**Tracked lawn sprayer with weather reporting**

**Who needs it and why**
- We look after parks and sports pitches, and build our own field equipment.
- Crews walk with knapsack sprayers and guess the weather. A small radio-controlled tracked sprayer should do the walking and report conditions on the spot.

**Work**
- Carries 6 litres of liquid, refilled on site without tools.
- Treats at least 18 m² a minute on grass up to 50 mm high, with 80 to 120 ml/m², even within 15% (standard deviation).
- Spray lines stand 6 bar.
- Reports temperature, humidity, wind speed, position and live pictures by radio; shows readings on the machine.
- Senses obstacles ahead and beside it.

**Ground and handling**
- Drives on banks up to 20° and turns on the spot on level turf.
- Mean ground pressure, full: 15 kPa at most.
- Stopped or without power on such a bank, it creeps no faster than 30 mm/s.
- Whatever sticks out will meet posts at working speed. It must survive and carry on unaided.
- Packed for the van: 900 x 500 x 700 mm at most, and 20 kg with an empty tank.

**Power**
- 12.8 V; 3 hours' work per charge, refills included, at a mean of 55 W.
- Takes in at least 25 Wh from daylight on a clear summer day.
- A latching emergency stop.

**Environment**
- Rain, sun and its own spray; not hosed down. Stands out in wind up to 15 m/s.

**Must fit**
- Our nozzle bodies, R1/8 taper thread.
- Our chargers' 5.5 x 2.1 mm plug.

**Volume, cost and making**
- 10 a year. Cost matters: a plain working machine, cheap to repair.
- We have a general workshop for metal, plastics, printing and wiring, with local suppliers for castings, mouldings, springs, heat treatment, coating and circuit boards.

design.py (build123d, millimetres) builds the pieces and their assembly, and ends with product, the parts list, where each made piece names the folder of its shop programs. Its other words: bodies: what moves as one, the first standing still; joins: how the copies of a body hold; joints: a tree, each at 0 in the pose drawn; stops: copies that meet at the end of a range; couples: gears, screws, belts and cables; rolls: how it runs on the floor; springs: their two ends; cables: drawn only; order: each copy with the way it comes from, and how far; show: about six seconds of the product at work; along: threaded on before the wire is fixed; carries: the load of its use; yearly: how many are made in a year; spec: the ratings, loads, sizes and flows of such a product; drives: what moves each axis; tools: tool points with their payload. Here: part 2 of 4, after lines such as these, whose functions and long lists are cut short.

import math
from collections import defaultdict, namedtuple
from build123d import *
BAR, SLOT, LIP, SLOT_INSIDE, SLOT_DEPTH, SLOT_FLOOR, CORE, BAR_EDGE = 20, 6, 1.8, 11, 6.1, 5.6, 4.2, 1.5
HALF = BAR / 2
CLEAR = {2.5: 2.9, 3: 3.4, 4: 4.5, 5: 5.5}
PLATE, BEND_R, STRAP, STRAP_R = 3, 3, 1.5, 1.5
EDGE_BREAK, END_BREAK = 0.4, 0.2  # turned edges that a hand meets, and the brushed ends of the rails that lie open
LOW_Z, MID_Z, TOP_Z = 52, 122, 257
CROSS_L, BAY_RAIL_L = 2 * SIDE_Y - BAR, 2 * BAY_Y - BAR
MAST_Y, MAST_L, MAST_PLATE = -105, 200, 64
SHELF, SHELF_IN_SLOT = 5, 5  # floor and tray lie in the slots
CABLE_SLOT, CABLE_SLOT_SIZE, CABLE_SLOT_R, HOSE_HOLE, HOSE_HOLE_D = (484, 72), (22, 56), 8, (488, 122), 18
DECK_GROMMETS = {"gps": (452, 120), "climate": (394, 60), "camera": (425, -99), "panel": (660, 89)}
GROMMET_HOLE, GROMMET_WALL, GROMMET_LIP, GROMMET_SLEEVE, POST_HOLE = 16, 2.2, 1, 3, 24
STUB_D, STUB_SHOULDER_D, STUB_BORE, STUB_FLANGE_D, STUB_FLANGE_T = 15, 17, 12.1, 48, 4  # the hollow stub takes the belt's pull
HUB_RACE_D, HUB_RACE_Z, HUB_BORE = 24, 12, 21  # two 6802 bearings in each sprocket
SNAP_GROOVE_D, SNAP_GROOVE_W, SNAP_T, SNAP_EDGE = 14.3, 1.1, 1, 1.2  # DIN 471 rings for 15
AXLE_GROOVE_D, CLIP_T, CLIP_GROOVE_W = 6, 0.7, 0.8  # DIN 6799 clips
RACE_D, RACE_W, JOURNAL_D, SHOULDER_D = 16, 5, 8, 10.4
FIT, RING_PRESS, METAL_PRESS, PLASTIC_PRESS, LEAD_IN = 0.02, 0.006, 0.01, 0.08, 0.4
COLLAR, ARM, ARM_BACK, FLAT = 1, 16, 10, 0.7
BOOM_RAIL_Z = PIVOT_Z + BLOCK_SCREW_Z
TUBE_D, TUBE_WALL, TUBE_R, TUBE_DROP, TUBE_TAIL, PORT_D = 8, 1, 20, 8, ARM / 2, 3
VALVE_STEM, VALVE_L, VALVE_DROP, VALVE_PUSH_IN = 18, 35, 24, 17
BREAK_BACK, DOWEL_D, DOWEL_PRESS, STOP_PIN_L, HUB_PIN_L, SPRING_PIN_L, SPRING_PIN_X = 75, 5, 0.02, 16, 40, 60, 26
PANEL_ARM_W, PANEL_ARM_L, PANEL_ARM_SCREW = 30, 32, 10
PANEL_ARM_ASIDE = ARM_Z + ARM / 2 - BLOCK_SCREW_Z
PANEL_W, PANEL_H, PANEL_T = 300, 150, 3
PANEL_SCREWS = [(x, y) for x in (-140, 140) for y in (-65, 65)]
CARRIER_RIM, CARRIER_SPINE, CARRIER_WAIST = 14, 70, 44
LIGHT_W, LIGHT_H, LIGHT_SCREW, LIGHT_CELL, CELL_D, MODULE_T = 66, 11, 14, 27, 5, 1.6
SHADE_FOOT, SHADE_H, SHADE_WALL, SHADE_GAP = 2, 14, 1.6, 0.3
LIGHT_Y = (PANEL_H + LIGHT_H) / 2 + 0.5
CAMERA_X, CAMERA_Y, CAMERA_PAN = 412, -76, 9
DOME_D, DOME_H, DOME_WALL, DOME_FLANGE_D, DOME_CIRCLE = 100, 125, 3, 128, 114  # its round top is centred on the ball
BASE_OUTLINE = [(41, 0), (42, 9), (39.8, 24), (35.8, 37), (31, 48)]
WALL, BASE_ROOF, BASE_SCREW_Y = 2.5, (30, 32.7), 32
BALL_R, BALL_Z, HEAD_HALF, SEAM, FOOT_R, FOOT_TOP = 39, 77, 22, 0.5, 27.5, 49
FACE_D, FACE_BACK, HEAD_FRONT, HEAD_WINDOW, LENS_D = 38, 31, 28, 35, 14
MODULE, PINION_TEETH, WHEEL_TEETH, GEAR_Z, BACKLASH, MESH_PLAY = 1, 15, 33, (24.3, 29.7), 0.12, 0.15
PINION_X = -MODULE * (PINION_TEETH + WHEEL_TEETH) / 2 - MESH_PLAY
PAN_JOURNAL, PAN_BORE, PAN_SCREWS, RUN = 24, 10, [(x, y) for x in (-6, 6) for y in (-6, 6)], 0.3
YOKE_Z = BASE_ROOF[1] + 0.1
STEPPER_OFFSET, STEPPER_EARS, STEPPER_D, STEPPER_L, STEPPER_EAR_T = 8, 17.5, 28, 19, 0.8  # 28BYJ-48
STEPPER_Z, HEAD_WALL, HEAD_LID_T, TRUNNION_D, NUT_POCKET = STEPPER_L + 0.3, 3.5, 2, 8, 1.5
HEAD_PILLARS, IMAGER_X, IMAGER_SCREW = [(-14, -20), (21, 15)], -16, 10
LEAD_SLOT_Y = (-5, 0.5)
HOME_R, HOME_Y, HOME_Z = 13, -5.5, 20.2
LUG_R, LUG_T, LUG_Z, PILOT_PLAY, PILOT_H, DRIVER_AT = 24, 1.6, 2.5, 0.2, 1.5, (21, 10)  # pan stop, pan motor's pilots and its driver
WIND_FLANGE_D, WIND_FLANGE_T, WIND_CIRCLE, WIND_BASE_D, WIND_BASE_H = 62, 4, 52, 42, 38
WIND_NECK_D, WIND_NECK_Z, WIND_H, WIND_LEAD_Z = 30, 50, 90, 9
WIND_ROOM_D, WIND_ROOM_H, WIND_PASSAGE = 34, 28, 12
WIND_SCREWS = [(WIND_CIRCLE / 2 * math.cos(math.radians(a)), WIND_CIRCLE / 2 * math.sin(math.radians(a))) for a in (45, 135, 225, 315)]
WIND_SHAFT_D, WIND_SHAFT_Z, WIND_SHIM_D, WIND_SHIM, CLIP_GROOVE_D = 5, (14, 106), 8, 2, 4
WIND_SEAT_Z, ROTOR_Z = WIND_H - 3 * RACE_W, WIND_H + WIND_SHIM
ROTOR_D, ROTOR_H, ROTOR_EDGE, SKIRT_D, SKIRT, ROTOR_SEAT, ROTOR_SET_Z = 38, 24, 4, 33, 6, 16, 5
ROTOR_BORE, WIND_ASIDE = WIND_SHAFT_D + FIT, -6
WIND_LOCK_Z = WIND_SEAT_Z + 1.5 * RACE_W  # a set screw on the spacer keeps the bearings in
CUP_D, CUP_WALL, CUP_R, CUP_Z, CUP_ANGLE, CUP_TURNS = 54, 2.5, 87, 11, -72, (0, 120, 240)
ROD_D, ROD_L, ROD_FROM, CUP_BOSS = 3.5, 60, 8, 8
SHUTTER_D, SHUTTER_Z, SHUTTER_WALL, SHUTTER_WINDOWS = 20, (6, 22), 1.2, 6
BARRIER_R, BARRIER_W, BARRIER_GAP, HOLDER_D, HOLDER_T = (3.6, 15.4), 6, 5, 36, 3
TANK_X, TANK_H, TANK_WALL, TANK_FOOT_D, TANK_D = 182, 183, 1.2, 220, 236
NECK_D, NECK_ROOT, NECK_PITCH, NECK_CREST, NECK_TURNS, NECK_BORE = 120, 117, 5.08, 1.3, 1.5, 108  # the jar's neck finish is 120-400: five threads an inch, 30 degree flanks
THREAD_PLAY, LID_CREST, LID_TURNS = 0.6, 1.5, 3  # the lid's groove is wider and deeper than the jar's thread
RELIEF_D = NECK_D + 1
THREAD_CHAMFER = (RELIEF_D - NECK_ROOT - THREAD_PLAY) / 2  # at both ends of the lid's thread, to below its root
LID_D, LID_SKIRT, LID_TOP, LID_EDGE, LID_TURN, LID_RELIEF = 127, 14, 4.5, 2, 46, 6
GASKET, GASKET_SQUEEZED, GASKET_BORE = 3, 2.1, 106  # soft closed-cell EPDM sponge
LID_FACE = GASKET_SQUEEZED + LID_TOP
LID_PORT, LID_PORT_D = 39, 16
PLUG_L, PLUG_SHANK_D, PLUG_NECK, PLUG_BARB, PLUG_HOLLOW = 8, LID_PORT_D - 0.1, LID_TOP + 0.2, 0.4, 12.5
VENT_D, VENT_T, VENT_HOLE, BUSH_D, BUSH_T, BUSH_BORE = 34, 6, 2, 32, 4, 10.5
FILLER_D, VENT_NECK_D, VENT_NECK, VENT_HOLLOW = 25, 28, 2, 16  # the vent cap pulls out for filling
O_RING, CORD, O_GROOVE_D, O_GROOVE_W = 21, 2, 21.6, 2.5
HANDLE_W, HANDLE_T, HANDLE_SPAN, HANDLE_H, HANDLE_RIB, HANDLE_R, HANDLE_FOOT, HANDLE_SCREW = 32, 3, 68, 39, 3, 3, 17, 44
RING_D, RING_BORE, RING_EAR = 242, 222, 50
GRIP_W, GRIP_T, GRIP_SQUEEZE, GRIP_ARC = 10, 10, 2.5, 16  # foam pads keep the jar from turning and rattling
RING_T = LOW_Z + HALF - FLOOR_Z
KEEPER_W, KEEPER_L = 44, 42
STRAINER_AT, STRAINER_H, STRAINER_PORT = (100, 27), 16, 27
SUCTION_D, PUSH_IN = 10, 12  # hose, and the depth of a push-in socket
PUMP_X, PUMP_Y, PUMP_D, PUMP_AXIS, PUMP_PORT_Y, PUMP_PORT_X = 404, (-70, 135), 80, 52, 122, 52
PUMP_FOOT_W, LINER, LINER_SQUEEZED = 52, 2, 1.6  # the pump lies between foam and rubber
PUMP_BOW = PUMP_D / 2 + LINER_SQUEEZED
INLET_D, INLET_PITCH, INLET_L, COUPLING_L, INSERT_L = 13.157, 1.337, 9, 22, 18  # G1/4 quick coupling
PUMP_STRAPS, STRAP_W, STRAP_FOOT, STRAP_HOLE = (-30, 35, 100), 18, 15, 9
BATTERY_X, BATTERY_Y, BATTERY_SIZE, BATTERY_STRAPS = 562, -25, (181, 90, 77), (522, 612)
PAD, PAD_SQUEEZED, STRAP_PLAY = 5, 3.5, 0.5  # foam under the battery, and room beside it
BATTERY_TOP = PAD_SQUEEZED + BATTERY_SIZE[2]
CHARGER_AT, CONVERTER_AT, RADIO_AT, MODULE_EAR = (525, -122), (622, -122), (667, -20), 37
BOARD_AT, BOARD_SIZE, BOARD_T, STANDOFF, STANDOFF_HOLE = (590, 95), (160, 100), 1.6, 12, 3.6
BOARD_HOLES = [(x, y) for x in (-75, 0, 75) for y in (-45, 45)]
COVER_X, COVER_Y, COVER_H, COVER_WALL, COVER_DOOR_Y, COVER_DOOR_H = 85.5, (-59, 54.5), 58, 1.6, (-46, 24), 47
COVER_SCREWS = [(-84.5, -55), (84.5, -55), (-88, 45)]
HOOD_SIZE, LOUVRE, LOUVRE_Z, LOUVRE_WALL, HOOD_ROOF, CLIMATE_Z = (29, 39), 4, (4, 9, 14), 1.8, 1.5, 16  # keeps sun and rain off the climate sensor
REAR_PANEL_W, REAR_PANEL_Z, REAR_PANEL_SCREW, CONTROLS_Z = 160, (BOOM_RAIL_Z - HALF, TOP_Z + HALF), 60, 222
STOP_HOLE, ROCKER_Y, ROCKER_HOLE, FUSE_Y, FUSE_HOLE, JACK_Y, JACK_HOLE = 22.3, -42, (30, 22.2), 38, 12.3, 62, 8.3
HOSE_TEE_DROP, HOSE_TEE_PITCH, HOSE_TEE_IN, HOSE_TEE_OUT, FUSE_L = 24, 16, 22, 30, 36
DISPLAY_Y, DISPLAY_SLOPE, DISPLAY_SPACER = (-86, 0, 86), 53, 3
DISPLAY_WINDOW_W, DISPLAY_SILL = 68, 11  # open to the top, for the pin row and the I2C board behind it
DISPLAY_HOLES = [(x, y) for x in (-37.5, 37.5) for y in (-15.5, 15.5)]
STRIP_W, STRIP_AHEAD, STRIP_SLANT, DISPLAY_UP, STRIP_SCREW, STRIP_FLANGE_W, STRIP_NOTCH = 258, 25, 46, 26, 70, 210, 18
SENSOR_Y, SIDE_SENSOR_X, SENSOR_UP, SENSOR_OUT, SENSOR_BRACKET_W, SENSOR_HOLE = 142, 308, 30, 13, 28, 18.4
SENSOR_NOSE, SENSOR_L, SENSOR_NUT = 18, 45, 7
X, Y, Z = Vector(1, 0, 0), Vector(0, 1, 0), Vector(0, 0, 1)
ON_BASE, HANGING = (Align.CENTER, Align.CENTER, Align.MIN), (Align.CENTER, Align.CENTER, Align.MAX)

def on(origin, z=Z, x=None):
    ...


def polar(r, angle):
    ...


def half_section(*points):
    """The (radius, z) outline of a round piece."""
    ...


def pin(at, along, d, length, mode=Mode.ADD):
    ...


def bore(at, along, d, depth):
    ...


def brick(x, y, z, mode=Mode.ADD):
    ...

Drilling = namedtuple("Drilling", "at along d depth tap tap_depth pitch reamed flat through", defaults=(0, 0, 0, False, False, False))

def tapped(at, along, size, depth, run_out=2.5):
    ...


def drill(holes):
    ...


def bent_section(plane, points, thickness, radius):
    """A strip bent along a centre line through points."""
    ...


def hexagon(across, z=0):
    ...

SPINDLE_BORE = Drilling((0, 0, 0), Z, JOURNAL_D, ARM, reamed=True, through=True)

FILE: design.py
PANEL_ARM_HOLES = [SPINDLE_BORE, tapped((-ARM_BACK, 0, ARM / 2), X, 4, ARM_BACK - 2.5, 2)] + [tapped((PANEL_ARM_L, s * PANEL_ARM_SCREW, ARM / 2), -X, 3, 7) for s in (-1, 1)]


def make_panel_arm():
    with BuildPart() as arm:
        brick((-ARM_BACK, PANEL_ARM_L), (-PANEL_ARM_W / 2, PANEL_ARM_W / 2), (0, ARM))
        drill(PANEL_ARM_HOLES)
    return arm.part


LIGHT_SCREWS = [(x, y) for x in (-LIGHT_SCREW, LIGHT_SCREW) for y in (-LIGHT_Y, LIGHT_Y)]
CARRIER_THREADS = [tapped((*at, PLATE), -Z, size, PLATE, 0) for size, group in ((3, PANEL_SCREWS), (2.5, LIGHT_SCREWS)) for at in group]
CARRIER_SUNK, SINK_D = [(PANEL_ARM_ASIDE, s * PANEL_ARM_SCREW) for s in (-1, 1)], 6.8


def carrier_outline():
    x, y = PANEL_SCREWS[-1]
    with BuildSketch() as outline:
        RectangleRounded(2 * x + CARRIER_RIM, 2 * y + CARRIER_RIM, 5)
        RectangleRounded(LIGHT_W, 2 * LIGHT_Y + LIGHT_H, 2)
        window = x - CARRIER_RIM / 2 - CARRIER_SPINE / 2
        with GridLocations(CARRIER_SPINE + window, 0, 2, 1):
            RectangleRounded(window, 2 * y - CARRIER_RIM, 8, mode=Mode.SUBTRACT)
        window = y - CARRIER_RIM / 2 - CARRIER_WAIST / 2
        with GridLocations(0, CARRIER_WAIST + window, 1, 2):
            RectangleRounded(CARRIER_SPINE - 2 * CARRIER_RIM, window, 8, mode=Mode.SUBTRACT)
    return outline.sketch


def make_panel_carrier():
    with BuildPart() as carrier:
        extrude(carrier_outline(), PLATE)
        drill(CARRIER_THREADS)
        with Locations(*[(*at, PLATE) for at in CARRIER_SUNK]):
            CounterSinkHole(CLEAR[3] / 2, SINK_D / 2, counter_sink_angle=90)
    return carrier.part


def make_solar_panel():
    with BuildPart() as panel:
        with BuildSketch():
            RectangleRounded(PANEL_W, PANEL_H, 2)
            with Locations(*PANEL_SCREWS):
                Circle(CLEAR[3] / 2, mode=Mode.SUBTRACT)
        extrude(amount=PANEL_T)
        for y in (-54, -18, 18, 54):
            brick((-130, 130), (y - 2, y + 2), (PANEL_T, PANEL_T + 0.8))  # bus ribbons, which stand proud of the laminate
        brick((-85, -55), (-12, 12), (-8, 0))  # junction box
    return panel.part


def make_light_sensor():
    with BuildPart() as sensor:
        Box(LIGHT_W, LIGHT_H, MODULE_T, align=ON_BASE)
        for s in (-1, 1):
            pin((s * LIGHT_CELL, 0, MODULE_T), Z, CELL_D, 2)
            bore((s * LIGHT_SCREW, 0, 0), Z, CLEAR[2.5], MODULE_T)
    return sensor.part


def make_light_shade():
    """Walls each cell in on its two sides toward the panel's middle, so that a sun off the axis shades the far cells."""
    beside = CELL_D / 2 + SHADE_GAP
    with BuildPart() as shade:
        Box(2 * (LIGHT_CELL - beside), LIGHT_H, SHADE_FOOT, align=ON_BASE)
        brick((LIGHT_CELL - beside - SHADE_WALL, LIGHT_CELL - beside), (-beside - SHADE_WALL, LIGHT_H / 2), (0, SHADE_H))
        brick((LIGHT_CELL - beside, LIGHT_W / 2), (-beside - SHADE_WALL, -beside), (0, SHADE_H))
        bore((LIGHT_SCREW, 0, 0), Z, CLEAR[2.5], SHADE_FOOT)
        bore((-LIGHT_SCREW, 0, 0), Z, CLEAR[2.5], SHADE_FOOT)
        mirror(about=Plane.YZ)
    return shade.part


# ---------------------------------------------------------------- camera

def base_section(inset, bottom=0):
    points = [(r - inset, z) for r, z in BASE_OUTLINE]
    with BuildSketch(Plane.XZ) as section:
        with BuildLine():
            Spline(*points)
            Polyline(points[-1], (0, points[-1][1]), (0, bottom), points[0])
        make_face()
    return section.sketch


PAN_MOTOR_X = PINION_X + STEPPER_OFFSET


def make_camera_base():
    """The pan motor hangs from its roof, with both ears in pilots, so that one piece sets the gears' distance."""
    with BuildPart() as base:
        revolve(base_section(0), Axis.Z)
        revolve(base_section(WALL), Axis.Z, mode=Mode.SUBTRACT)
        pin((0, 0, BASE_ROOF[0]), Z, 73, BASE_ROOF[1] - BASE_ROOF[0])
        bore((0, 0, 0), Z, PAN_JOURNAL + RUN, BASE_ROOF[1])
        brick((-LUG_T / 2, LUG_T / 2), (-FOOT_R, -LUG_R - RUN), (BASE_ROOF[1], YOKE_Z + LUG_Z - RUN))
        for s in (-1, 1):
            pin((0, s * BASE_SCREW_Y, WALL), Z, 7, BASE_ROOF[0] - WALL)
            bore((0, s * BASE_SCREW_Y, WALL), Z, 2.3, 10)
            pin((PAN_MOTOR_X, s * STEPPER_EARS, STEPPER_Z - PILOT_H), Z, 10, BASE_ROOF[0] - STEPPER_Z + PILOT_H)
            bore((PAN_MOTOR_X, s * STEPPER_EARS, STEPPER_Z), Z, 2.3, 10)
        with BuildSketch(Plane.XY.offset(STEPPER_Z)):
            with Locations((PAN_MOTOR_X, 0)):
                SlotCenterToCenter(2 * STEPPER_EARS, 7 + PILOT_PLAY, rotation=90)
                Circle(STEPPER_D / 2 + 1.5)
        extrude(amount=-PILOT_H, mode=Mode.SUBTRACT)
    return base.part


def make_camera_floor():
    lead_x, lead_y = DECK_GROMMETS["camera"]
    with BuildPart() as floor:
        Cylinder(BASE_OUTLINE[0][0] - WALL - RUN, WALL, align=ON_BASE)
        for s in (-1, 1):
            bore((0, s * BASE_SCREW_Y, 0), Z, CLEAR[3], WALL)
        bore((PAN_MOTOR_X, 0, 0), Z, STEPPER_D + 1.5, WALL)
        bore((lead_x - CAMERA_X, lead_y - CAMERA_Y, 0), Z, GROMMET_HOLE + 2 * GROMMET_LIP + 1, WALL)  # goes over the deck's grommet
        brick((HOME_R - 2, HOME_R + 2), (HOME_Y - 2.5, HOME_Y + 2.5), (0, HOME_Z))
    return floor.part


DOME_SCREWS = [polar(DOME_CIRCLE / 2, 60 * k) for k in range(6)]


def make_camera_dome():
    rise = DOME_H - DOME_D / 2
    with BuildPart() as dome:
        with Locations((0, 0, rise)):
            Sphere(DOME_D / 2)
            Sphere(DOME_D / 2 - DOME_WALL, mode=Mode.SUBTRACT)
        brick((-DOME_D, DOME_D), (-DOME_D, DOME_D), (0, rise), Mode.SUBTRACT)
        add(plain_ring(DOME_D - 2 * DOME_WALL, DOME_D, rise))
    return dome.part


def dome_ring(inside, high):
    with BuildPart() as ring:
        with BuildSketch():
            Circle(DOME_FLANGE_D / 2)
            Circle(inside / 2, mode=Mode.SUBTRACT)
            with Locations(*DOME_SCREWS):
                Circle(CLEAR[4] / 2, mode=Mode.SUBTRACT)
        extrude(amount=high)
    return ring.part


def make_dome_flange():
    return dome_ring(DOME_D + 0.2, PLATE)


def make_dome_gasket():
    """Lies under the flange and under the dome's own foot."""
    return dome_ring(DOME_D - 8, GASKET)


def make_pan_driver():
    with BuildPart() as driver:
        Box(18, 22, MODULE_T, align=ON_BASE)
        brick((-6, 5), (-10, 10), (MODULE_T, 11))  # its sockets
    return driver.part


def gear_outline(teeth):
    """Involute teeth of 20 degrees; a tooth stands on +X."""
    pitch = MODULE * teeth / 2
    base, root, tip = pitch * math.cos(math.radians(20)), pitch - 1.25 * MODULE, pitch + MODULE
    unwound = lambda r: math.tan(a := math.acos(min(base / r, 1))) - a
    half = lambda r: math.degrees((math.pi * MODULE / 2 - BACKLASH) / (2 * pitch) + unwound(pitch) - unwound(r))
    radii = sorted({root, *(max(base, root) + (tip - max(base, root)) * k / 3 for k in range(4))})
    with BuildSketch() as outline:
        Polygon(*[polar(r, 360 * k / teeth + side * half(r)) for k in range(teeth) for side in (-1, 1) for r in radii[::-side]], align=None)
    return outline.sketch


def flatted_shaft(plane, play=0):
    """The stepper's shaft: 5 round, 3 across the flats."""
    with BuildSketch(plane) as section:
        Circle((5 + play) / 2)
        Rectangle(6, 3 + play, mode=Mode.INTERSECT)
    return section.sketch


def make_pan_pinion():
    with BuildPart() as pinion:
        extrude(gear_outline(PINION_TEETH), 6)
        extrude(flatted_shaft(Plane.XY, PILOT_PLAY), 6, mode=Mode.SUBTRACT)
    return pinion.part


def make_pan_spindle():
    with BuildPart() as spindle:
        extrude(Plane.XY.offset(GEAR_Z[0]) * gear_outline(WHEEL_TEETH).rotate(Axis.Z, -CAMERA_PAN), GEAR_Z[1] - GEAR_Z[0])
        pin((0, 0, GEAR_Z[1]), Z, PAN_JOURNAL, YOKE_Z - GEAR_Z[1])
        chamfer(spindle.edges().group_by(Axis.Z)[-1], 0.4)
        bore((0, 0, GEAR_Z[0]), Z, PAN_BORE, 12)
        for x, y in PAN_SCREWS:
            bore((x, y, GEAR_Z[0]), Z, 2.5, 12)
        bore((*polar(HOME_R, -30), GEAR_Z[0]), Z, 3.1, 1)
    return spindle.part


def yoke_half(side):
    """A cheek of the ball with its half of the neck; side 1 holds the tilt motor's shaft, side -1 the trunnion."""
    inner = HEAD_HALF + SEAM
    span = lambda a, b: tuple(sorted((side * a, side * b)))
    with BuildPart() as room:
        with Locations(on((0, 0, BALL_Z), Y, Z)):
            Sphere(BALL_R + SEAM)
        brick((-50, 50), (-inner, inner), (0, 150), Mode.INTERSECT)
    with BuildPart() as hollow:
        with Locations(on((0, 0, BALL_Z), Y, Z)):
            Sphere(BALL_R - WALL)
        pin((0, side * inner, BALL_Z), Y * side, 13, 20, Mode.SUBTRACT)
        if side < 0:
            pin((0, -inner, BALL_Z + HOME_R), -Y, 6, 20, Mode.SUBTRACT)
    with BuildPart() as yoke:
        with Locations(on((0, 0, BALL_Z), Y, Z)):
            Sphere(BALL_R)
        brick((-50, 50), span(inner, 50), (0, 150), Mode.INTERSECT)
        pin((0, 0, YOKE_Z), Z, 2 * FOOT_R, FOOT_TOP - YOKE_Z)
        brick((-50, 50), span(0.1, 50), (0, 150), Mode.INTERSECT)
        add(room.part, mode=Mode.SUBTRACT)
        add(hollow.part, mode=Mode.SUBTRACT)
        add(plain_ring(2 * LUG_R, 2 * FOOT_R + 1, LUG_Z).moved(Pos(0, 0, YOKE_Z)), mode=Mode.SUBTRACT)
        bore((0, 0, YOKE_Z), Z, PAN_BORE, 10)
        for x, y in PAN_SCREWS:
            bore((x, y, YOKE_Z), Z, 1.8, 7)
        if side > 0:
            brick((-LUG_T / 2, LUG_T / 2), (LUG_R - 1, FOOT_R - 0.1), (YOKE_Z, YOKE_Z + LUG_Z))  # meets the base's lug just past each end of the pan
            extrude(flatted_shaft(Plane((0, inner, BALL_Z), X, Y), RUN), 7, mode=Mode.SUBTRACT)
        else:
            bore((0, -inner, BALL_Z), -Y, TRUNNION_D + RUN, 7)
            bore((0, -inner, BALL_Z + HOME_R), -Y, 3.1, 1)
    return yoke.part


def make_drive_yoke():
    return yoke_half(1)


def make_idler_yoke():
    return yoke_half(-1)


HEAD_OPEN, HEAD_SEAT = HEAD_LID_T - HEAD_HALF, HEAD_HALF - HEAD_WALL


def make_camera_head():
    with BuildPart() as room:
        Sphere(BALL_R - WALL, rotation=(90, 0, 0))
        brick((-HEAD_FRONT, 50), (-50, HEAD_SEAT), (-50, 50), Mode.INTERSECT)
    with BuildPart() as head:
        Sphere(BALL_R, rotation=(90, 0, 0))
        brick((-50, 50), (HEAD_OPEN, HEAD_HALF), (-50, 50), Mode.INTERSECT)
        add(room.part, mode=Mode.SUBTRACT)
        bore((-FACE_BACK, 0, 0), -X, FACE_D + 0.2, 10)
        bore((-FACE_BACK, 0, 0), X, HEAD_WINDOW, 5)
        bore((0, HEAD_SEAT, 0), Y, 9.3, HEAD_WALL)
        for s in (-1, 1):
            bore((STEPPER_OFFSET, HEAD_SEAT, s * STEPPER_EARS), Y, CLEAR[3], HEAD_WALL)
            extrude(Plane((STEPPER_OFFSET, HEAD_HALF, s * STEPPER_EARS), X, Y) * hexagon(5.5 + RUN), -NUT_POCKET, mode=Mode.SUBTRACT)
        for x, z in HEAD_PILLARS:
            pin((x, HEAD_OPEN, z), Y, 6, HEAD_SEAT - HEAD_OPEN)
            bore((x, HEAD_OPEN, z), Y, 1.8, 7)
        with BuildSketch(Plane.XZ.offset(-LEAD_SLOT_Y[1])):
            Polygon(polar(30, -112), polar(55, -112), polar(55, -60), polar(55, -8), polar(30, -8), polar(30, -60), align=None)
        extrude(amount=LEAD_SLOT_Y[1] - LEAD_SLOT_Y[0], mode=Mode.SUBTRACT)
    return head.part


def make_head_lid():
    with BuildPart() as lid:
        Sphere(BALL_R, rotation=(90, 0, 0))
        brick((-50, 50), (-HEAD_HALF, HEAD_OPEN), (-50, 50), Mode.INTERSECT)
        pin((0, -HEAD_HALF, 0), -Y, TRUNNION_D, 6.5)
        chamfer(lid.edges().group_by(Axis.Y)[0], 0.5)
        for x, z in HEAD_PILLARS:
            bore((x, HEAD_OPEN, z), -Y, 2.5, HEAD_LID_T)
    return lid.part


def make_camera_face():
    with BuildPart() as face:
        Sphere(BALL_R, rotation=(0, 90, 0))
        pin((-FACE_BACK, 0, 0), -X, FACE_D, 10, Mode.INTERSECT)
        for s in (-1, 1):
            pin((IMAGER_X, 0, s * IMAGER_SCREW), -X, 5, FACE_BACK + IMAGER_X)
            bore((IMAGER_X, 0, s * IMAGER_SCREW), -X, 1.8, 7)
        bore((0, 0, 0), -X, LENS_D + 0.4, BALL_R + 1)
    return face.part


def make_camera_module():
    with BuildPart() as module:
        with BuildSketch(Plane.YZ.offset(IMAGER_X)):
            RectangleRounded(22, 26, 2)
        extrude(amount=1.6)
        pin((IMAGER_X, 0, 0), -X, LENS_D, 21)
        bore((IMAGER_X - 20, 0, 0), -X, 9, 1)
        brick((IMAGER_X + 1.6, IMAGER_X + 5), (-9, 9), (-6.5, 6.5))
        for s in (-1, 1):
            bore((IMAGER_X, 0, s * IMAGER_SCREW), X, 2.4, 1.6)
    return module.part


def make_stepper():
    with BuildPart() as stepper:
        pin((STEPPER_OFFSET, 0, 0), -Z, STEPPER_D, STEPPER_L)
        brick((STEPPER_OFFSET, STEPPER_OFFSET + 17), (-7.3, 7.3), (-16.5, 0))
        with BuildSketch():
            with Locations((STEPPER_OFFSET, 0)):
                SlotCenterToCenter(2 * STEPPER_EARS, 7, rotation=90)
        extrude(amount=-STEPPER_EAR_T)
        pin((0, 0, 0), Z, 9, 1.5)
        bore((0, 0, 1.5), -Z, 5.04, 6.6)
        for s in (-1, 1):
            bore((STEPPER_OFFSET, s * STEPPER_EARS, 0), -Z, 3.6, STEPPER_EAR_T)
    return stepper.part


def make_stepper_shaft():
    with BuildPart() as shaft:
        pin((0, 0, -5), Z, 5, 9)
        extrude(flatted_shaft(Plane.XY.offset(4), 0.04), 6)
    return shaft.part


def make_home_switch():
    with BuildPart() as switch:
        Box(4, 5, 1.2, align=ON_BASE)
        Box(3, 4, 2.8, align=ON_BASE)
    return switch.part


def make_magnet():
    with BuildPart() as magnet:
        Cylinder(1.5, 1, align=ON_BASE)
        chamfer(magnet.edges().filter_by(GeomType.CIRCLE), 0.15)
    return magnet.part


# ---------------------------------------------------------------- wind sensor

def make_mast_plate():
    with BuildPart() as plate:
        with BuildSketch():
            RectangleRounded(MAST_PLATE, MAST_PLATE, 4)
            Circle(CLEAR[5] / 2, mode=Mode.SUBTRACT)
            with Locations((0, WIND_ASIDE)), Locations(*WIND_SCREWS):
                Circle(CLEAR[4] / 2, mode=Mode.SUBTRACT)
        extrude(amount=PLATE)
    return plate.part


WIND_HOUSING_HOLES = [Drilling((*at, 0), Z, CLEAR[4], WIND_FLANGE_T, through=True) for at in WIND_SCREWS] + [
    Drilling((0, -WIND_BASE_D / 2, WIND_LEAD_Z), Y, 5, 6), tapped((WIND_NECK_D / 2, 0, WIND_LOCK_Z), -X, 3, WIND_NECK_D / 2 - 5.5, 1)]


def make_wind_housing():
    seat = (RACE_D - PLASTIC_PRESS) / 2
    with BuildPart() as housing:
        revolve(half_section(
            (HOLDER_D / 2, 0), (WIND_FLANGE_D / 2, 0), (WIND_FLANGE_D / 2, WIND_FLANGE_T), (WIND_BASE_D / 2, WIND_FLANGE_T), (WIND_BASE_D / 2, WIND_BASE_H), (WIND_NECK_D / 2, WIND_NECK_Z),
            (WIND_NECK_D / 2, WIND_H - 1), (WIND_NECK_D / 2 - 1, WIND_H), (seat + 0.4, WIND_H), (seat, WIND_H - 0.4), (seat, WIND_SEAT_Z), (WIND_PASSAGE / 2, WIND_SEAT_Z),
            (WIND_PASSAGE / 2, WIND_ROOM_H), (WIND_ROOM_D / 2, WIND_ROOM_H), (WIND_ROOM_D / 2, HOLDER_T), (HOLDER_D / 2, HOLDER_T)), Axis.Z)
        drill(WIND_HOUSING_HOLES)
    return housing.part


def make_wind_shaft():
    r, (low, high), groove = (WIND_SHAFT_D + RING_PRESS) / 2, WIND_SHAFT_Z, WIND_SEAT_Z - CLIP_GROOVE_W
    with BuildPart() as shaft:
        revolve(half_section(
            (0, low), (r - 0.4, low), (r, low + 0.4), (r, groove), (CLIP_GROOVE_D / 2, groove), (CLIP_GROOVE_D / 2, WIND_SEAT_Z), (r, WIND_SEAT_Z),
            (r, high - 0.4), (r - 0.4, high), (0, high)), Axis.Z)
    return shaft.part


def radial(angle, r, z):
    return Vector(*polar(r, angle), z), -Vector(polar(1, angle))


ROTOR_HOLES = [Drilling(*radial(a, ROTOR_D / 2, CUP_Z), ROD_D + 0.1, ROTOR_D / 2 - ROD_FROM + 0.5) for a in CUP_TURNS] + [
    Drilling(*radial(180, ROTOR_D / 2, ROTOR_SET_Z), CLEAR[4], 7), tapped(*radial(180, ROTOR_D / 2, ROTOR_SET_Z), 4, ROTOR_D / 2 - 0.5, 1.2)]


def make_rotor_hub():
    with BuildPart() as hub:
        revolve(half_section(
            (ROTOR_BORE / 2, 0), (SKIRT_D / 2, 0), (SKIRT_D / 2, -SKIRT), (ROTOR_D / 2, -SKIRT), (ROTOR_D / 2, ROTOR_H), (0, ROTOR_H), (0, ROTOR_SEAT + 1.5), (ROTOR_BORE / 2, ROTOR_SEAT)), Axis.Z)
        fillet(hub.edges().group_by(Axis.Z)[-1], ROTOR_EDGE)
        chamfer(hub.edges().filter_by(GeomType.CIRCLE).group_by(Axis.Z)[0], EDGE_BREAK)
        drill(ROTOR_HOLES)
    return hub.part


def make_cup_arm():
    with BuildPart() as arm:
        pin((0, 0, 0), X, ROD_D, ROD_L)
    return arm.part


def make_wind_cup():
    rod_end = ROD_FROM + ROD_L - CUP_R
    with BuildPart() as cup:
        Sphere(CUP_D / 2)
        Sphere(CUP_D / 2 - CUP_WALL, mode=Mode.SUBTRACT)
        brick((-30, 30), (-30, 30), (-30, 0), Mode.SUBTRACT)
        brick((1.3 - CUP_D / 2, rod_end + 2), (-CUP_BOSS / 2, CUP_BOSS / 2), (0, CUP_BOSS))
        bore((rod_end, 0, CUP_BOSS / 2), -X, ROD_D + 0.2, 12)
    return cup.part


def make_shutter():
    low, top = SHUTTER_Z
    with BuildPart() as shutter:
        pin((0, 0, low), Z, SHUTTER_D, top - low)
        bore((0, 0, low), Z, SHUTTER_D - 2 * SHUTTER_WALL, top - low - 2)
        with Locations((0, 0, low)), PolarLocations(SHUTTER_D / 2, SHUTTER_WINDOWS):
            Box(6, 4.8, 7, align=ON_BASE, mode=Mode.SUBTRACT)
        pin((0, 0, WIND_SHAFT_Z[0]), Z, 10, top - WIND_SHAFT_Z[0])
        bore((0, 0, low), Z, WIND_SHAFT_D + 0.1, top - low)
    return shutter.part


def make_light_barrier():
    middle = (SHUTTER_D - SHUTTER_WALL) / 2
    with BuildPart() as barrier:
        brick(BARRIER_R, (-BARRIER_W / 2, BARRIER_W / 2), (0, 11))
        brick((middle - BARRIER_GAP / 2, middle + BARRIER_GAP / 2), (-BARRIER_W, BARRIER_W), (4, 11), Mode.SUBTRACT)
    return barrier.part


def make_barrier_holder():
    """Centres the light barrier in the housing's mouth; the head of the mast's screw keeps it from turning."""
    with BuildPart() as holder:
        Cylinder((HOLDER_D - RUN) / 2, HOLDER_T, align=ON_BASE)
        chamfer(holder.edges().group_by(Axis.Z)[-1], LEAD_IN)
        brick((BARRIER_R[0] - 0.1, BARRIER_R[1] + 0.1), (-BARRIER_W / 2 - 0.1, BARRIER_W / 2 + 0.1), (0, HOLDER_T), Mode.SUBTRACT)
        bore((WIND_ASIDE, 0, 0), Z, 10.5, HOLDER_T)
    return holder.part


def make_mast_tie():
    with BuildPart() as tie:
        with BuildSketch():
            with Locations((0, -2.5)):
                RectangleRounded(BAR + 2, BAR + 7, BAR_EDGE + 1)
                RectangleRounded(BAR, BAR + 5, BAR_EDGE, mode=Mode.SUBTRACT)
        extrude(amount=4)
        brick((HALF + 0.5, HALF + 5), (-3, 3), (-0.5, 4.5))
    return tie.part


def slot_tie(inside, stretch):
    with BuildPart() as tie:
        with BuildSketch():
            with Locations((stretch / 2, 0)):
                SlotCenterToCenter(stretch, inside + 2)
                SlotCenterToCenter(stretch, inside, mode=Mode.SUBTRACT)
        extrude(amount=4)
        brick((-3, 3), (inside / 2 + 0.5, inside / 2 + 5), (-0.5, 4.5))
    return tie.part


def make_rail_tie():
    with BuildPart() as tie:
        with BuildSketch():
            RectangleRounded(BAR + 2, BAR + 2, BAR_EDGE + 1)
            RectangleRounded(BAR, BAR, BAR_EDGE, mode=Mode.SUBTRACT)
        extrude(amount=4)
        brick((HALF + 0.5, HALF + 5), (-3, 3), (-0.5, 4.5))
    return tie.part


def make_housing_tie():
    with BuildPart() as tie:
        Cylinder(WIND_BASE_D / 2 + 1.2, 4.5, align=ON_BASE)
        brick((-3, 3), (-WIND_BASE_D / 2 - 6, -WIND_BASE_D / 2), (-0.5, 5))
        bore((0, 0, -1), Z, WIND_BASE_D, 7)
    return tie.part


# ---------------------------------------------------------------- tank

def tank_section(inset):
    foot, body, neck = TANK_FOOT_D / 2 - inset, TANK_D / 2 - inset, NECK_BORE / 2 if inset else NECK_ROOT / 2
    with BuildSketch(Plane.XZ) as section:
        with BuildLine():
            Line((0, inset), (foot - 6 + inset, inset))
            RadiusArc((foot - 6 + inset, inset), (foot, 6), inset - 6)
            Polyline((foot, 6), (foot, 12), (body - 2, 126), (body, 129), (body, 138))
            Spline((body, 138), (body - 5, 146 - inset), tangents=((0, 1), (-1, 0.3)))
            Polyline((body - 5, 146 - inset), (body - 8, 146 - inset), (body - 9.5, 149.5 - inset))  # the step round the shoulder
            Spline((body - 9.5, 149.5 - inset), (neck + 6, 160 - inset), tangents=((-1, 0.45), (-1, 0.15)))
            Polyline((neck + 6, 160 - inset), (neck, 164 - inset), (neck, TANK_H), (0, TANK_H), (0, inset))
        make_face()
    return section.sketch


def neck_thread(d, crest, turns):
    """The right-hand thread of the neck finish, from +X at z = 0."""
    root = NECK_ROOT / 2 - 0.2
    foot = crest / 2 + (d / 2 - root) * math.tan(math.radians(30))
    with BuildPart() as rib:
        with BuildLine() as path:
            Helix(NECK_PITCH, NECK_PITCH * turns, d / 2)
        sweep(half_section((root, -foot), (d / 2, -crest / 2), (d / 2, crest / 2), (root, foot)), path.line, is_frenet=True)
    return rib.part


LID_THREAD_END = GASKET_SQUEEZED - LID_RELIEF / 2


def make_tank():
    with BuildPart() as tank:
        revolve(tank_section(0), Axis.Z)
        revolve(tank_section(TANK_WALL), Axis.Z, mode=Mode.SUBTRACT)
        add(neck_thread(NECK_D, NECK_CREST, NECK_TURNS).moved(Pos(0, 0, TANK_H + LID_THREAD_END - 2 * NECK_PITCH - 0.25)))  # the gasket lifts the lid against its lower flank
    return tank.part


LID_HOLES = [Drilling((0, s * LID_PORT, LID_FACE), -Z, d, LID_TOP, reamed=True, through=True) for s, d in ((-1, FILLER_D), (1, LID_PORT_D))] + [
    Drilling((s * HANDLE_SCREW, 0, LID_FACE), -Z, CLEAR[4], LID_TOP, through=True) for s in (-1, 1)]


def make_tank_lid():
    crest, relief, shoulder = (NECK_ROOT + THREAD_PLAY) / 2, RELIEF_D / 2, GASKET_SQUEEZED - LID_RELIEF
    with BuildPart() as lid:
        pin((0, 0, -LID_SKIRT), Z, LID_D, LID_SKIRT + LID_FACE)
        fillet(lid.edges().group_by(Axis.Z)[-1], LID_EDGE)
        revolve(half_section(
            (0, -LID_SKIRT), (relief, -LID_SKIRT), (crest, THREAD_CHAMFER - LID_SKIRT), (crest, shoulder - THREAD_CHAMFER), (relief, shoulder), (relief, GASKET_SQUEEZED), (0, GASKET_SQUEEZED)), Axis.Z, mode=Mode.SUBTRACT)
        groove = neck_thread(NECK_D + THREAD_PLAY, LID_CREST, 1)
        for k in range(1, LID_TURNS + 1):
            add(groove.moved(Pos(0, 0, LID_THREAD_END - k * NECK_PITCH)), mode=Mode.SUBTRACT)
        drill(LID_HOLES)
    return lid.part


def make_lid_gasket():
    with BuildPart() as gasket:
        Cylinder((NECK_D + THREAD_PLAY) / 2, GASKET, align=ON_BASE)
        Hole(GASKET_BORE / 2)
    return gasket.part


O_GROOVE_Z = -(LID_TOP + O_GROOVE_W) / 2


def make_vent_cap():
    """Fingers pull it out by the edge over its neck."""
    shank, (low, high) = FILLER_D / 2 - 0.15, (O_GROOVE_Z, O_GROOVE_Z + O_GROOVE_W)
    with BuildPart() as cap:
        revolve(half_section(
            (VENT_HOLLOW / 2, -PLUG_L), (shank - 1, -PLUG_L), (shank, 2 - PLUG_L), (shank, low), (O_GROOVE_D / 2, low), (O_GROOVE_D / 2, high), (shank, high), (shank, 0), (VENT_NECK_D / 2, 0),
            (VENT_NECK_D / 2, VENT_NECK), (VENT_D / 2, VENT_NECK), (VENT_D / 2, VENT_T - 1), (VENT_D / 2 - 1, VENT_T), (VENT_HOLE / 2, VENT_T), (VENT_HOLE / 2, 0), (VENT_HOLLOW / 2, 0)), Axis.Z)
    return cap.part


def make_hose_bush():
    shank, barb = PLUG_SHANK_D / 2, LID_PORT_D / 2 + PLUG_BARB
    with BuildPart() as bush:
        revolve(half_section(
            (PLUG_HOLLOW / 2, -PLUG_L), (shank - 0.5, -PLUG_L), (barb, -PLUG_NECK - 0.5), (barb, -PLUG_NECK), (shank, -PLUG_NECK), (shank, 0), (BUSH_D / 2, 0), (BUSH_D / 2, BUSH_T - 1), (BUSH_D / 2 - 1, BUSH_T),
            (BUSH_BORE / 2, BUSH_T), (BUSH_BORE / 2, 0), (PLUG_HOLLOW / 2, 0)), Axis.Z)
    return bush.part


def hat_line(half, height, foot, t):
    """The centre line of a strap with two feet, half wide and height high inside."""
    side = [(half + t + foot, t / 2), (half + t / 2, t / 2), (half + t / 2, height + t / 2)]
    return [(-x, z) for x, z in side] + side[::-1]

def make_lid_handle():
    with BuildPart() as handle:
        extrude(bent_section(Plane.XZ, hat_line(HANDLE_SPAN / 2 - HANDLE_T, HANDLE_H - HANDLE_T, HANDLE_FOOT, HANDLE_T), HANDLE_T, HANDLE_R), HANDLE_W / 2, both=True)
        with BuildSketch(Plane.YZ):
            Polygon((HANDLE_W / 2, HANDLE_H), (HANDLE_W / 2, HANDLE_H + HANDLE_RIB), (HANDLE_W / 2 - 1.5, HANDLE_H + HANDLE_RIB), (HANDLE_W / 2 - 2 - HANDLE_RIB, HANDLE_H), align=None)
            mirror(about=Plane.YZ)
        extrude(amount=HANDLE_SPAN / 2 - HANDLE_R - HANDLE_T, both=True)
        for s in (-1, 1):
            bore((s * HANDLE_SCREW, 0, 0), Z, CLEAR[4], HANDLE_T)
    return handle.part


def make_tank_ring():
    with BuildPart() as ring:
        with BuildSketch():
            Circle(RING_D / 2)
            RectangleRounded(RING_EAR, CROSS_L - 2, 4)
            Circle(RING_BORE / 2, mode=Mode.SUBTRACT)
        extrude(amount=RING_T)
    return ring.part


def make_tank_pad():
    inside = TANK_FOOT_D / 2 - GRIP_SQUEEZE
    with BuildPart() as pad:
        with BuildSketch():
            Circle(inside + GRIP_W)
            Circle(inside, mode=Mode.SUBTRACT)
            Polygon((0, 0), polar(RING_D, -GRIP_ARC / 2), polar(RING_D, GRIP_ARC / 2), align=None, mode=Mode.INTERSECT)
        extrude(amount=GRIP_T)
    return pad.part


def make_ring_keeper():
    with BuildPart() as keeper:
        with BuildSketch() as outline:
            Polygon((-KEEPER_W / 2, HALF), (-KEEPER_W / 2, -HALF), (0, HALF - KEEPER_L), (KEEPER_W / 2, -HALF), (KEEPER_W / 2, HALF), align=None)
            fillet(outline.vertices(), 3)
            Circle(CLEAR[5] / 2, mode=Mode.SUBTRACT)
        extrude(amount=PLATE)
    return keeper.part


def make_strainer():
    with BuildPart() as strainer:
        pin((0, 0, 0), Z, 30, STRAINER_H)
        fillet(strainer.edges().group_by(Axis.Z)[-1], 4)
        pin((STRAINER_PORT, 0, STRAINER_H / 2), -X, SUCTION_D + 5, 17)
        bore((STRAINER_PORT, 0, STRAINER_H / 2), -X, SUCTION_D, PUSH_IN)
        bore((0, 0, STRAINER_H / 2), X, 6.5, STRAINER_PORT)
        bore((0, 0, 2), Z, 20, 7)
        with Locations((0, 0, 4)), PolarLocations(12, 7, 45, 315):
            Box(8, 3, 3, mode=Mode.SUBTRACT)
    return strainer.part


# ---------------------------------------------------------------- rear bay

def make_pump():
    start, end = PUMP_Y
    with BuildPart() as pump:
        pin((0, start, PUMP_AXIS), Y, PUMP_D, end - start)
        fillet(pump.edges().filter_by(GeomType.CIRCLE), 6)
        pin((0, start, PUMP_AXIS), -Y, 26, 5)
        brick((-PUMP_FOOT_W / 2, PUMP_FOOT_W / 2), (start + 20, end - 20), (PAD_SQUEEZED, PUMP_AXIS - 25))
        extrude(Plane((0, end, PUMP_AXIS), X, Y) * hexagon(17), 10)  # the bypass valve's screw
        for s, d, depth in ((-1, INLET_D, INLET_L + 1), (1, TUBE_D, VALVE_PUSH_IN)):
            pin((s * PUMP_PORT_X, PUMP_PORT_Y, PUMP_AXIS - 6), X * -s, d + 7, PUMP_PORT_X)
            bore((s * PUMP_PORT_X, PUMP_PORT_Y, PUMP_AXIS - 6), X * -s, d, depth)
        bore((-PUMP_PORT_X, PUMP_PORT_Y, PUMP_AXIS - 6), X, 6, 2 * PUMP_PORT_X)
    return pump.part


def make_coupling_body():
    with BuildPart() as body:
        pin((0, 0, 0), -Z, INLET_D, INLET_L)
        extrude(hexagon(17), 6)
        pin((0, 0, 6), Z, 19, COUPLING_L - 6)
        brick((8, 13), (-6, 6), (COUPLING_L - 12, COUPLING_L - 1))  # thumb latch
        bore((0, 0, -INLET_L), Z, 6, INLET_L + COUPLING_L)
        bore((0, 0, COUPLING_L), -Z, 10, 14)
    return body.part


def make_coupling_insert():
    with BuildPart() as insert:
        pin((0, 0, 0), -Z, 9.96, 13)
        pin((0, 0, 0), Z, SUCTION_D + 5, INSERT_L)
        bore((0, 0, -13), Z, 6, INSERT_L + 13)
        bore((0, 0, INSERT_L), -Z, SUCTION_D, PUSH_IN)
    return insert.part


def bow_section(inside, thickness):
    with BuildSketch(Plane.XZ) as section:
        with Locations((0, PUMP_AXIS)):
            Circle(inside + thickness)
            Circle(inside, mode=Mode.SUBTRACT)
            Rectangle(2 * PUMP_D, PUMP_D, align=(Align.CENTER, Align.MIN), mode=Mode.INTERSECT)
    return section.sketch


def make_strap_liner():
    with BuildPart() as liner:
        extrude(bow_section(PUMP_BOW - LINER, LINER), STRAP_W / 2, both=True)
    return liner.part


def make_pump_strap():
    line = hat_line(PUMP_BOW, PUMP_AXIS, STRAP_FOOT, STRAP)
    with BuildPart() as strap:
        for leg in (line[:2], line[:3:-1]):
            extrude(bent_section(Plane.XZ, [*leg, (leg[1][0], PUMP_AXIS)], STRAP, STRAP_R), STRAP_W / 2, both=True)
        extrude(bow_section(PUMP_BOW, STRAP), STRAP_W / 2, both=True)
        for s in (-1, 1):
            bore((s * (PUMP_BOW + STRAP + STRAP_HOLE), 0, 0), Z, CLEAR[4], STRAP)
    return strap.part


def make_battery():
    with BuildPart() as battery:
        Box(*BATTERY_SIZE, align=ON_BASE)
        fillet(battery.edges(), 4)
    return battery.part


def foam_pad(length):
    with BuildPart() as pad:
        with BuildSketch():
            RectangleRounded(STRAP_W, length, 2)
        extrude(amount=PAD)
    return pad.part


def make_battery_pad():
    return foam_pad(BATTERY_SIZE[1] - 10)


def make_pump_pad():
    return foam_pad(PUMP_FOOT_W - 2)


def make_battery_strap():
    width = BATTERY_SIZE[1] + 2 * STRAP_PLAY
    with BuildPart() as strap:
        extrude(bent_section(Plane.XZ, hat_line(width / 2, BATTERY_TOP, STRAP_FOOT, STRAP), STRAP, STRAP_R), STRAP_W / 2, both=True)
        for s in (-1, 1):
            bore((s * (width / 2 + STRAP + STRAP_HOLE), 0, 0), Z, CLEAR[4], STRAP)
    return strap.part


def potted_module(width, height):
    with BuildPart() as module:
        Box(60, width, height, align=ON_BASE)
        fillet(module.edges().filter_by(Axis.Z), 3)
        with BuildSketch():
            SlotCenterToCenter(2 * MODULE_EAR, 12)
            with GridLocations(2 * MODULE_EAR, 0, 2, 1):
                Circle(CLEAR[4] / 2, mode=Mode.SUBTRACT)
        extrude(amount=PLATE)
    return module.part


def make_solar_charger():
    return potted_module(40, 14)


def make_servo_converter():
    return potted_module(36, 16)


def make_radio():
    with BuildPart() as radio:
        Box(21, 40, 5, align=ON_BASE)
        pin((0, -14, 5), Z, 8, 48)
        fillet(radio.edges().group_by(Axis.Z)[-1], 3)
    return radio.part


def make_gps():
    with BuildPart() as gps:
        with BuildSketch():
            RectangleRounded(36, 26, 5)
        extrude(amount=9)
        fillet(gps.edges().group_by(Axis.Z)[-1], 2.5)
    return gps.part


def make_climate_sensor():
    with BuildPart() as sensor:
        Box(15, 25, 8, align=ON_BASE)
        with Locations((0, 0, 8)), GridLocations(0, 4, 1, 5):
            Box(11, 1.6, 3, mode=Mode.SUBTRACT)
    return sensor.part


def make_climate_hood():
    """Three louvres and a roof on four ribs; the sensor hangs under the roof with its grille down."""
    (width, length), roof = HOOD_SIZE, LOUVRE_Z[-1] + LOUVRE
    with BuildPart() as hood:
        for z in LOUVRE_Z:
            for inset, mode in ((0, Mode.ADD), (LOUVRE_WALL, Mode.SUBTRACT)):
                with BuildSketch(Plane.XY.offset(z)):
                    RectangleRounded(width - 2 * inset, length - 2 * inset, LOUVRE + 3 - inset)
                extrude(amount=LOUVRE, taper=45, mode=mode)
        with BuildSketch(Plane.XY.offset(roof)):
            RectangleRounded(width - 2 * LOUVRE, length - 2 * LOUVRE, 3)
        extrude(amount=HOOD_ROOF)
        with GridLocations(width - 6, 16, 2, 2):
            Box(4, LOUVRE_WALL, LOUVRE_Z[-1] + 0.9, align=ON_BASE)
        with GridLocations(width - 6, 0, 2, 1):
            Box(4, 16, HOOD_ROOF, align=ON_BASE)
        with Locations((0, 0, CLIMATE_Z)), GridLocations(0, 16, 1, 2):
            Box(12, 3, roof - CLIMATE_Z, align=ON_BASE)
    return hood.part


def make_controller_board():
    with BuildPart() as board:
        with BuildSketch():
            RectangleRounded(*BOARD_SIZE, 3)
            with Locations(*BOARD_HOLES):
                Circle(1.6, mode=Mode.SUBTRACT)
        extrude(amount=BOARD_T)
    return board.part


def make_controller_cover():
    """Roofs the board and shuts its outer sides. The leads come in from below, by the door in front and under the eave beside the battery."""
    near, far = COVER_Y
    with BuildPart() as cover:
        brick((-COVER_X, COVER_X), COVER_Y, (0, COVER_H))
        fillet(cover.edges().filter_by(Axis.Z).group_by(Axis.Y)[-1], 3)
        chamfer(cover.edges().group_by(Axis.Z)[-1], 0.6)
        brick((COVER_WALL - COVER_X, COVER_X - COVER_WALL), (near, far - COVER_WALL), (0, COVER_H - COVER_WALL), Mode.SUBTRACT)
        brick((-COVER_X, COVER_WALL - COVER_X), COVER_DOOR_Y, (0, COVER_DOOR_H), Mode.SUBTRACT)
        brick((-COVER_X, COVER_X), (near, near + COVER_WALL), (COVER_H - 6, COVER_H - 1))  # drip edge
        for x, y in COVER_SCREWS:
            pin((x, y, 0), Z, 7.6, COVER_H - 1)
            bore((x, y, 0), Z, 2.3, 10)
    return cover.part


def make_standoff():
    with BuildPart() as standoff:
        extrude(hexagon(5.5), STANDOFF)
        Hole(1.5)
    return standoff.part


def make_rear_panel():
    """Carries the controls, and ties the mast's rail and the booms' rail together against twisting."""
    with BuildPart() as panel:
        with BuildSketch():
            with Locations((0, sum(REAR_PANEL_Z) / 2)):
                RectangleRounded(REAR_PANEL_W, REAR_PANEL_Z[1] - REAR_PANEL_Z[0], 4)
            for y, z, d in (*[(s * REAR_PANEL_SCREW, z, CLEAR[5]) for s in (-1, 1) for z in (BOOM_RAIL_Z, TOP_Z)], (0, BOOM_RAIL_Z, CLEAR[5]),
                            (0, CONTROLS_Z, STOP_HOLE), (FUSE_Y, CONTROLS_Z, FUSE_HOLE), (JACK_Y, CONTROLS_Z, JACK_HOLE)):
                with Locations((y, z)):
                    Circle(d / 2, mode=Mode.SUBTRACT)
            with Locations((ROCKER_Y, CONTROLS_Z)):
                Rectangle(*ROCKER_HOLE, mode=Mode.SUBTRACT)
        extrude(amount=PLATE)
    return panel.part


def make_stop_button():
    with BuildPart() as button:
        pin((0, 0, 15), Z, 32, 10)
        fillet(button.edges().group_by(Axis.Z)[-1], 6)
        for d, z, length in ((16, 8, 7), (28, 0, 8), (22, -16, 16), (19, -38, 22)):
            pin((0, 0, z), Z, d, length)
    return button.part


def make_main_switch():
    with BuildPart() as switch:
        Box(ROCKER_HOLE[0] - 0.2, ROCKER_HOLE[1] - 0.2, 18, align=HANGING)
        Box(12, 6.3, 28, align=HANGING)
        Box(33, 25, 2, align=ON_BASE)
        with BuildSketch(Plane.XZ):
            Polygon((-12, 2), (12, 2), (12, 7), (-12, 3.5), align=None)
            latch = ROCKER_HOLE[0] / 2 + 0.5
            Polygon((-latch, -PLATE - 0.1), (1 - latch, -10), (latch - 1, -10), (latch, -PLATE - 0.1), align=None)
        extrude(amount=8, both=True)
    return switch.part


def make_fuse_holder():
    with BuildPart() as holder:
        for d, z, length in ((12, 3, 9), (15, 0, 3), (12, -11, 11), (10, -FUSE_L, FUSE_L - 11)):
            pin((0, 0, z), Z, d, length)
    return holder.part


def make_charge_socket():
    with BuildPart() as socket:
        for d, z, length in ((10, 0, 2), (8, -8, 8), (6.5, -13, 5)):
            pin((0, 0, z), Z, d, length)
        bore((0, 0, 2), -Z, 5.6, 11)
        pin((0, 0, -9), Z, 2, 9)
    return socket.part


def make_hose_tee():
    """Both outlets point rearward, so the hoses pass between the inner nozzles, above their fans, and reach the valves from behind."""
    with BuildPart() as tee:
        brick((-7, 7), (-HOSE_TEE_DROP, 8), (0, PLATE))
        with BuildSketch():
            with Locations((0, -HOSE_TEE_DROP)):
                SlotCenterToCenter(HOSE_TEE_PITCH, 15)
        extrude(amount=HOSE_TEE_OUT)
        pin((0, -HOSE_TEE_DROP, 8), -Y, 14.6, HOSE_TEE_IN)
        for s in (-1, 1):
            bore((s * HOSE_TEE_PITCH / 2, -HOSE_TEE_DROP, PLATE), Z, TUBE_D, HOSE_TEE_OUT)
        bore((-HOSE_TEE_PITCH / 2, -HOSE_TEE_DROP, 8), X, 6, HOSE_TEE_PITCH)
        bore((0, -HOSE_TEE_DROP, 8), -Y, TUBE_D - 0.1, HOSE_TEE_IN)
        bore((0, 0, 0), Z, CLEAR[5], PLATE)
    return tee.part


# ---------------------------------------------------------------- displays and obstacle sensors

def display_plane(y=0):
    """The front of the strip's slope at a display's middle; the strip's origin is under the top rail's centre line."""
    up, out = Vector(math.cos(math.radians(DISPLAY_SLOPE)), 0, math.sin(math.radians(DISPLAY_SLOPE))), Vector(-math.sin(math.radians(DISPLAY_SLOPE)), 0, math.cos(math.radians(DISPLAY_SLOPE)))
    return Plane(Vector(-STRIP_AHEAD, y, BEND_R) + out * (BEND_R + PLATE) + up * DISPLAY_UP, -Y, out)


STRIP_THREADS = [tapped(display_plane(y).from_local_coords(at), -display_plane().z_dir, 2.5, PLATE, 0) for y in DISPLAY_Y for at in DISPLAY_HOLES]


def make_display_strip():
    face = display_plane()
    top = face.from_local_coords((0, STRIP_SLANT - DISPLAY_UP, -PLATE / 2))
    knee = top.X - (top.Z + PLATE / 2) / math.tan(math.radians(DISPLAY_SLOPE))
    with BuildPart() as strip:
        extrude(bent_section(Plane.XZ, [(HALF, -PLATE / 2), (knee, -PLATE / 2), (top.X, top.Z)], PLATE, BEND_R), STRIP_W / 2, both=True)
        for s in (-1, 1):
            brick((-STRIP_NOTCH, BAR), tuple(sorted((s * STRIP_FLANGE_W / 2, s * STRIP_W))), (-PLATE, 0), Mode.SUBTRACT)
            bore((0, s * STRIP_SCREW, 0), -Z, CLEAR[5], PLATE)
        with BuildSketch(*[display_plane(y) for y in DISPLAY_Y]):
            with Locations((0, -DISPLAY_SILL)):
                RectangleRounded(DISPLAY_WINDOW_W, STRIP_SLANT, 2, align=(Align.CENTER, Align.MIN))
        extrude(amount=-PLATE, mode=Mode.SUBTRACT)
        drill(STRIP_THREADS)
    return strip.part


def make_display_board():
    with BuildPart() as board:
        Box(80, 36, MODULE_T, align=ON_BASE)
        brick((-33.3, 7.4), (14.2, 16.8), (-2.5, 0))  # the pin row, and the I2C board on it
        brick((-33.3, 8.7), (-1.5, 17.5), (-11, -2.5))
        for at in DISPLAY_HOLES:
            bore((*at, 0), Z, CLEAR[2.5], MODULE_T)
    return board.part


def make_display_glass():
    with BuildPart() as glass:
        Box(71, 24, 7, align=ON_BASE)
        brick((-32, 32), (-7.5, 7.5), (6.4, 7), Mode.SUBTRACT)
    return glass.part


def make_sensor_bracket():
    upright = SENSOR_OUT + PLATE / 2
    with BuildPart() as bracket:
        extrude(bent_section(Plane.YZ, [(-HALF, PLATE / 2), (upright, PLATE / 2), (upright, SENSOR_UP)], PLATE, BEND_R), SENSOR_BRACKET_W / 2, both=True)
        pin((0, SENSOR_OUT, SENSOR_UP), Y, SENSOR_BRACKET_W, PLATE)
        bore((0, SENSOR_OUT, SENSOR_UP), Y, SENSOR_HOLE, PLATE)
        bore((0, 0, 0), Z, CLEAR[5], PLATE)
    return bracket.part


def make_obstacle_sensor():
    with BuildPart() as sensor:
        pin((0, 0, SENSOR_NOSE), -Z, 18, SENSOR_L)
        chamfer(sensor.edges().filter_by(GeomType.CIRCLE), 1.2)
        pin((0, 0, SENSOR_NOSE - SENSOR_L), -Z, 7, 4)
        bore((0, 0, SENSOR_NOSE), -Z, 13, 0.6)
    return sensor.part


# ---------------------------------------------------------------- standard parts

BUTTON_HEADS = {2.5: (4.7, 1.4, 1.5), 3: (5.7, 1.65, 2), 4: (7.6, 2.2, 2.5), 5: (9.5, 2.75, 3)}  # across, high, key
CAP_HEADS = {3: (5.5, 3, 2.5), 5: (8.5, 5, 4)}


def shank(d, length):
    return [(0, -length), (0.38 * d, -length), (d / 2, 0.12 * d - length), (d / 2, 0)]


def button_screw(d, length):
    across, high, key = BUTTON_HEADS[d]
    with BuildPart() as screw:
        with BuildSketch(Plane.XZ):
            with BuildLine():
                Polyline((0.2 * across, high), (0, high), *shank(d, length), (across / 2, 0), (across / 2, 0.15 * high))
                RadiusArc((across / 2, 0.15 * high), (0.2 * across, high), -0.6 * across)
            make_face()
        revolve(axis=Axis.Z)
        extrude(hexagon(key, high), -0.55 * high, mode=Mode.SUBTRACT)
    return screw.part


def cap_screw(d, length):
    across, high, key = CAP_HEADS[d]
    with BuildPart() as screw:
        revolve(half_section(*shank(d, length), (across / 2, 0), (across / 2, 0.9 * high), (across / 2 - 0.08 * d, high), (0, high)), Axis.Z)
        extrude(hexagon(key, high), -0.55 * high, mode=Mode.SUBTRACT)
    return screw.part


def make_sunk_screw():
    with BuildPart() as screw:
        revolve(half_section(*shank(3, 8)[:3], (1.5, -1.86), (3.36, 0), (0, 0)), Axis.Z)
        extrude(hexagon(2), -1.3, mode=Mode.SUBTRACT)
    return screw.part


def set_screw(d, length):
    with BuildPart() as screw:
        revolve(half_section(*shank(d, length), (0, 0)), Axis.Z)
        extrude(hexagon(d / 2), -2, mode=Mode.SUBTRACT)
    return screw.part


def tapping_screw(d, length):
    with BuildPart() as screw:
        revolve(half_section((0, -length), (0.1 * d, -length), (d / 2, 0.8 * d - length), (d / 2, 0), (0.95 * d, 0), (0.95 * d, 0.48 * d), (0.63 * d, 0.83 * d), (0, 0.83 * d)), Axis.Z)
        with Locations((0, 0, 0.83 * d)), PolarLocations(0, 2, angular_range=180):
            Box(d, 0.22 * d, 0.45 * d, align=HANGING, mode=Mode.SUBTRACT)
    return screw.part


def hex_nut(d, across, high):
    with BuildPart() as nut:
        extrude(hexagon(across), high)
        edge = 0.08 * across
        revolve(half_section((d / 2, 0), (across / 2, 0), (across / 2 + edge, 0.6 * edge), (across / 2 + edge, high - 0.6 * edge), (across / 2, high), (d / 2, high)), Axis.Z, mode=Mode.INTERSECT)
    return nut.part


def lock_nut(d, across, high, top):
    with BuildPart() as nut:
        add(hex_nut(d, across, high))
        revolve(half_section((d / 2, high), (0.47 * across, high), (0.4 * across, top), (d / 2, top)), Axis.Z)
    return nut.part


def bearing_ring(inside, outside):
    with BuildPart() as ring:
        add(plain_ring(inside, outside, RACE_W))
        chamfer([edge for edge in ring.edges().filter_by(GeomType.CIRCLE) if round(2 * edge.radius, 1) in (JOURNAL_D, WIND_SHAFT_D, RACE_D, STUB_D, HUB_RACE_D)], 0.3)
    return ring.part


def plain_ring(inside, outside, high):
    with BuildPart() as ring:
        Cylinder(outside / 2, high, align=ON_BASE)
        Hole(inside / 2)
    return ring.part


def circlip(groove, outside):
    with BuildPart() as clip:
        Cylinder(outside / 2, CLIP_T, align=ON_BASE)
        Hole(groove / 2)
        brick((0, outside), (-0.425 * groove, 0.425 * groove), (0, CLIP_T), Mode.SUBTRACT)
    return clip.part


def make_retaining_ring():
    with BuildPart() as ring:
        with BuildSketch():
            with Locations((-0.4, 0)):
                Circle(9)
            with Locations((8.8, 0)):
                RectangleRounded(3.6, 8.4, 1.5)
            Circle(SNAP_GROOVE_D / 2, mode=Mode.SUBTRACT)
            Rectangle(STUB_D, 1, align=(Align.MIN, Align.CENTER), mode=Mode.SUBTRACT)
            with Locations((8.8, 0)), GridLocations(0, 4.4, 1, 2):
                Circle(0.85, mode=Mode.SUBTRACT)
        extrude(amount=SNAP_T)
    return ring.part


def dowel(length):
    with BuildPart() as rod:
        Cylinder(DOWEL_D / 2, length, align=ON_BASE)
        chamfer(rod.edges().filter_by(GeomType.CIRCLE), 0.5)
    return rod.part


def make_o_ring():
    with BuildPart() as ring:
        Torus((O_RING + CORD) / 2, CORD / 2)
    return ring.part


def make_slot_grommet():
    with BuildPart() as ring:
        for grow, z, height, mode in ((0, 0, SHELF, Mode.ADD), (GROMMET_LIP, SHELF, GROMMET_LIP, Mode.ADD), (GROMMET_LIP, -GROMMET_LIP, GROMMET_LIP, Mode.ADD), (-GROMMET_WALL, -GROMMET_LIP, SHELF + 2 * GROMMET_LIP, Mode.SUBTRACT)):
            with BuildSketch(Plane.XY.offset(z)):
                RectangleRounded(CABLE_SLOT_SIZE[0] + 2 * grow, CABLE_SLOT_SIZE[1] + 2 * grow, CABLE_SLOT_R + grow)
            extrude(amount=height, mode=mode)
    return ring.part
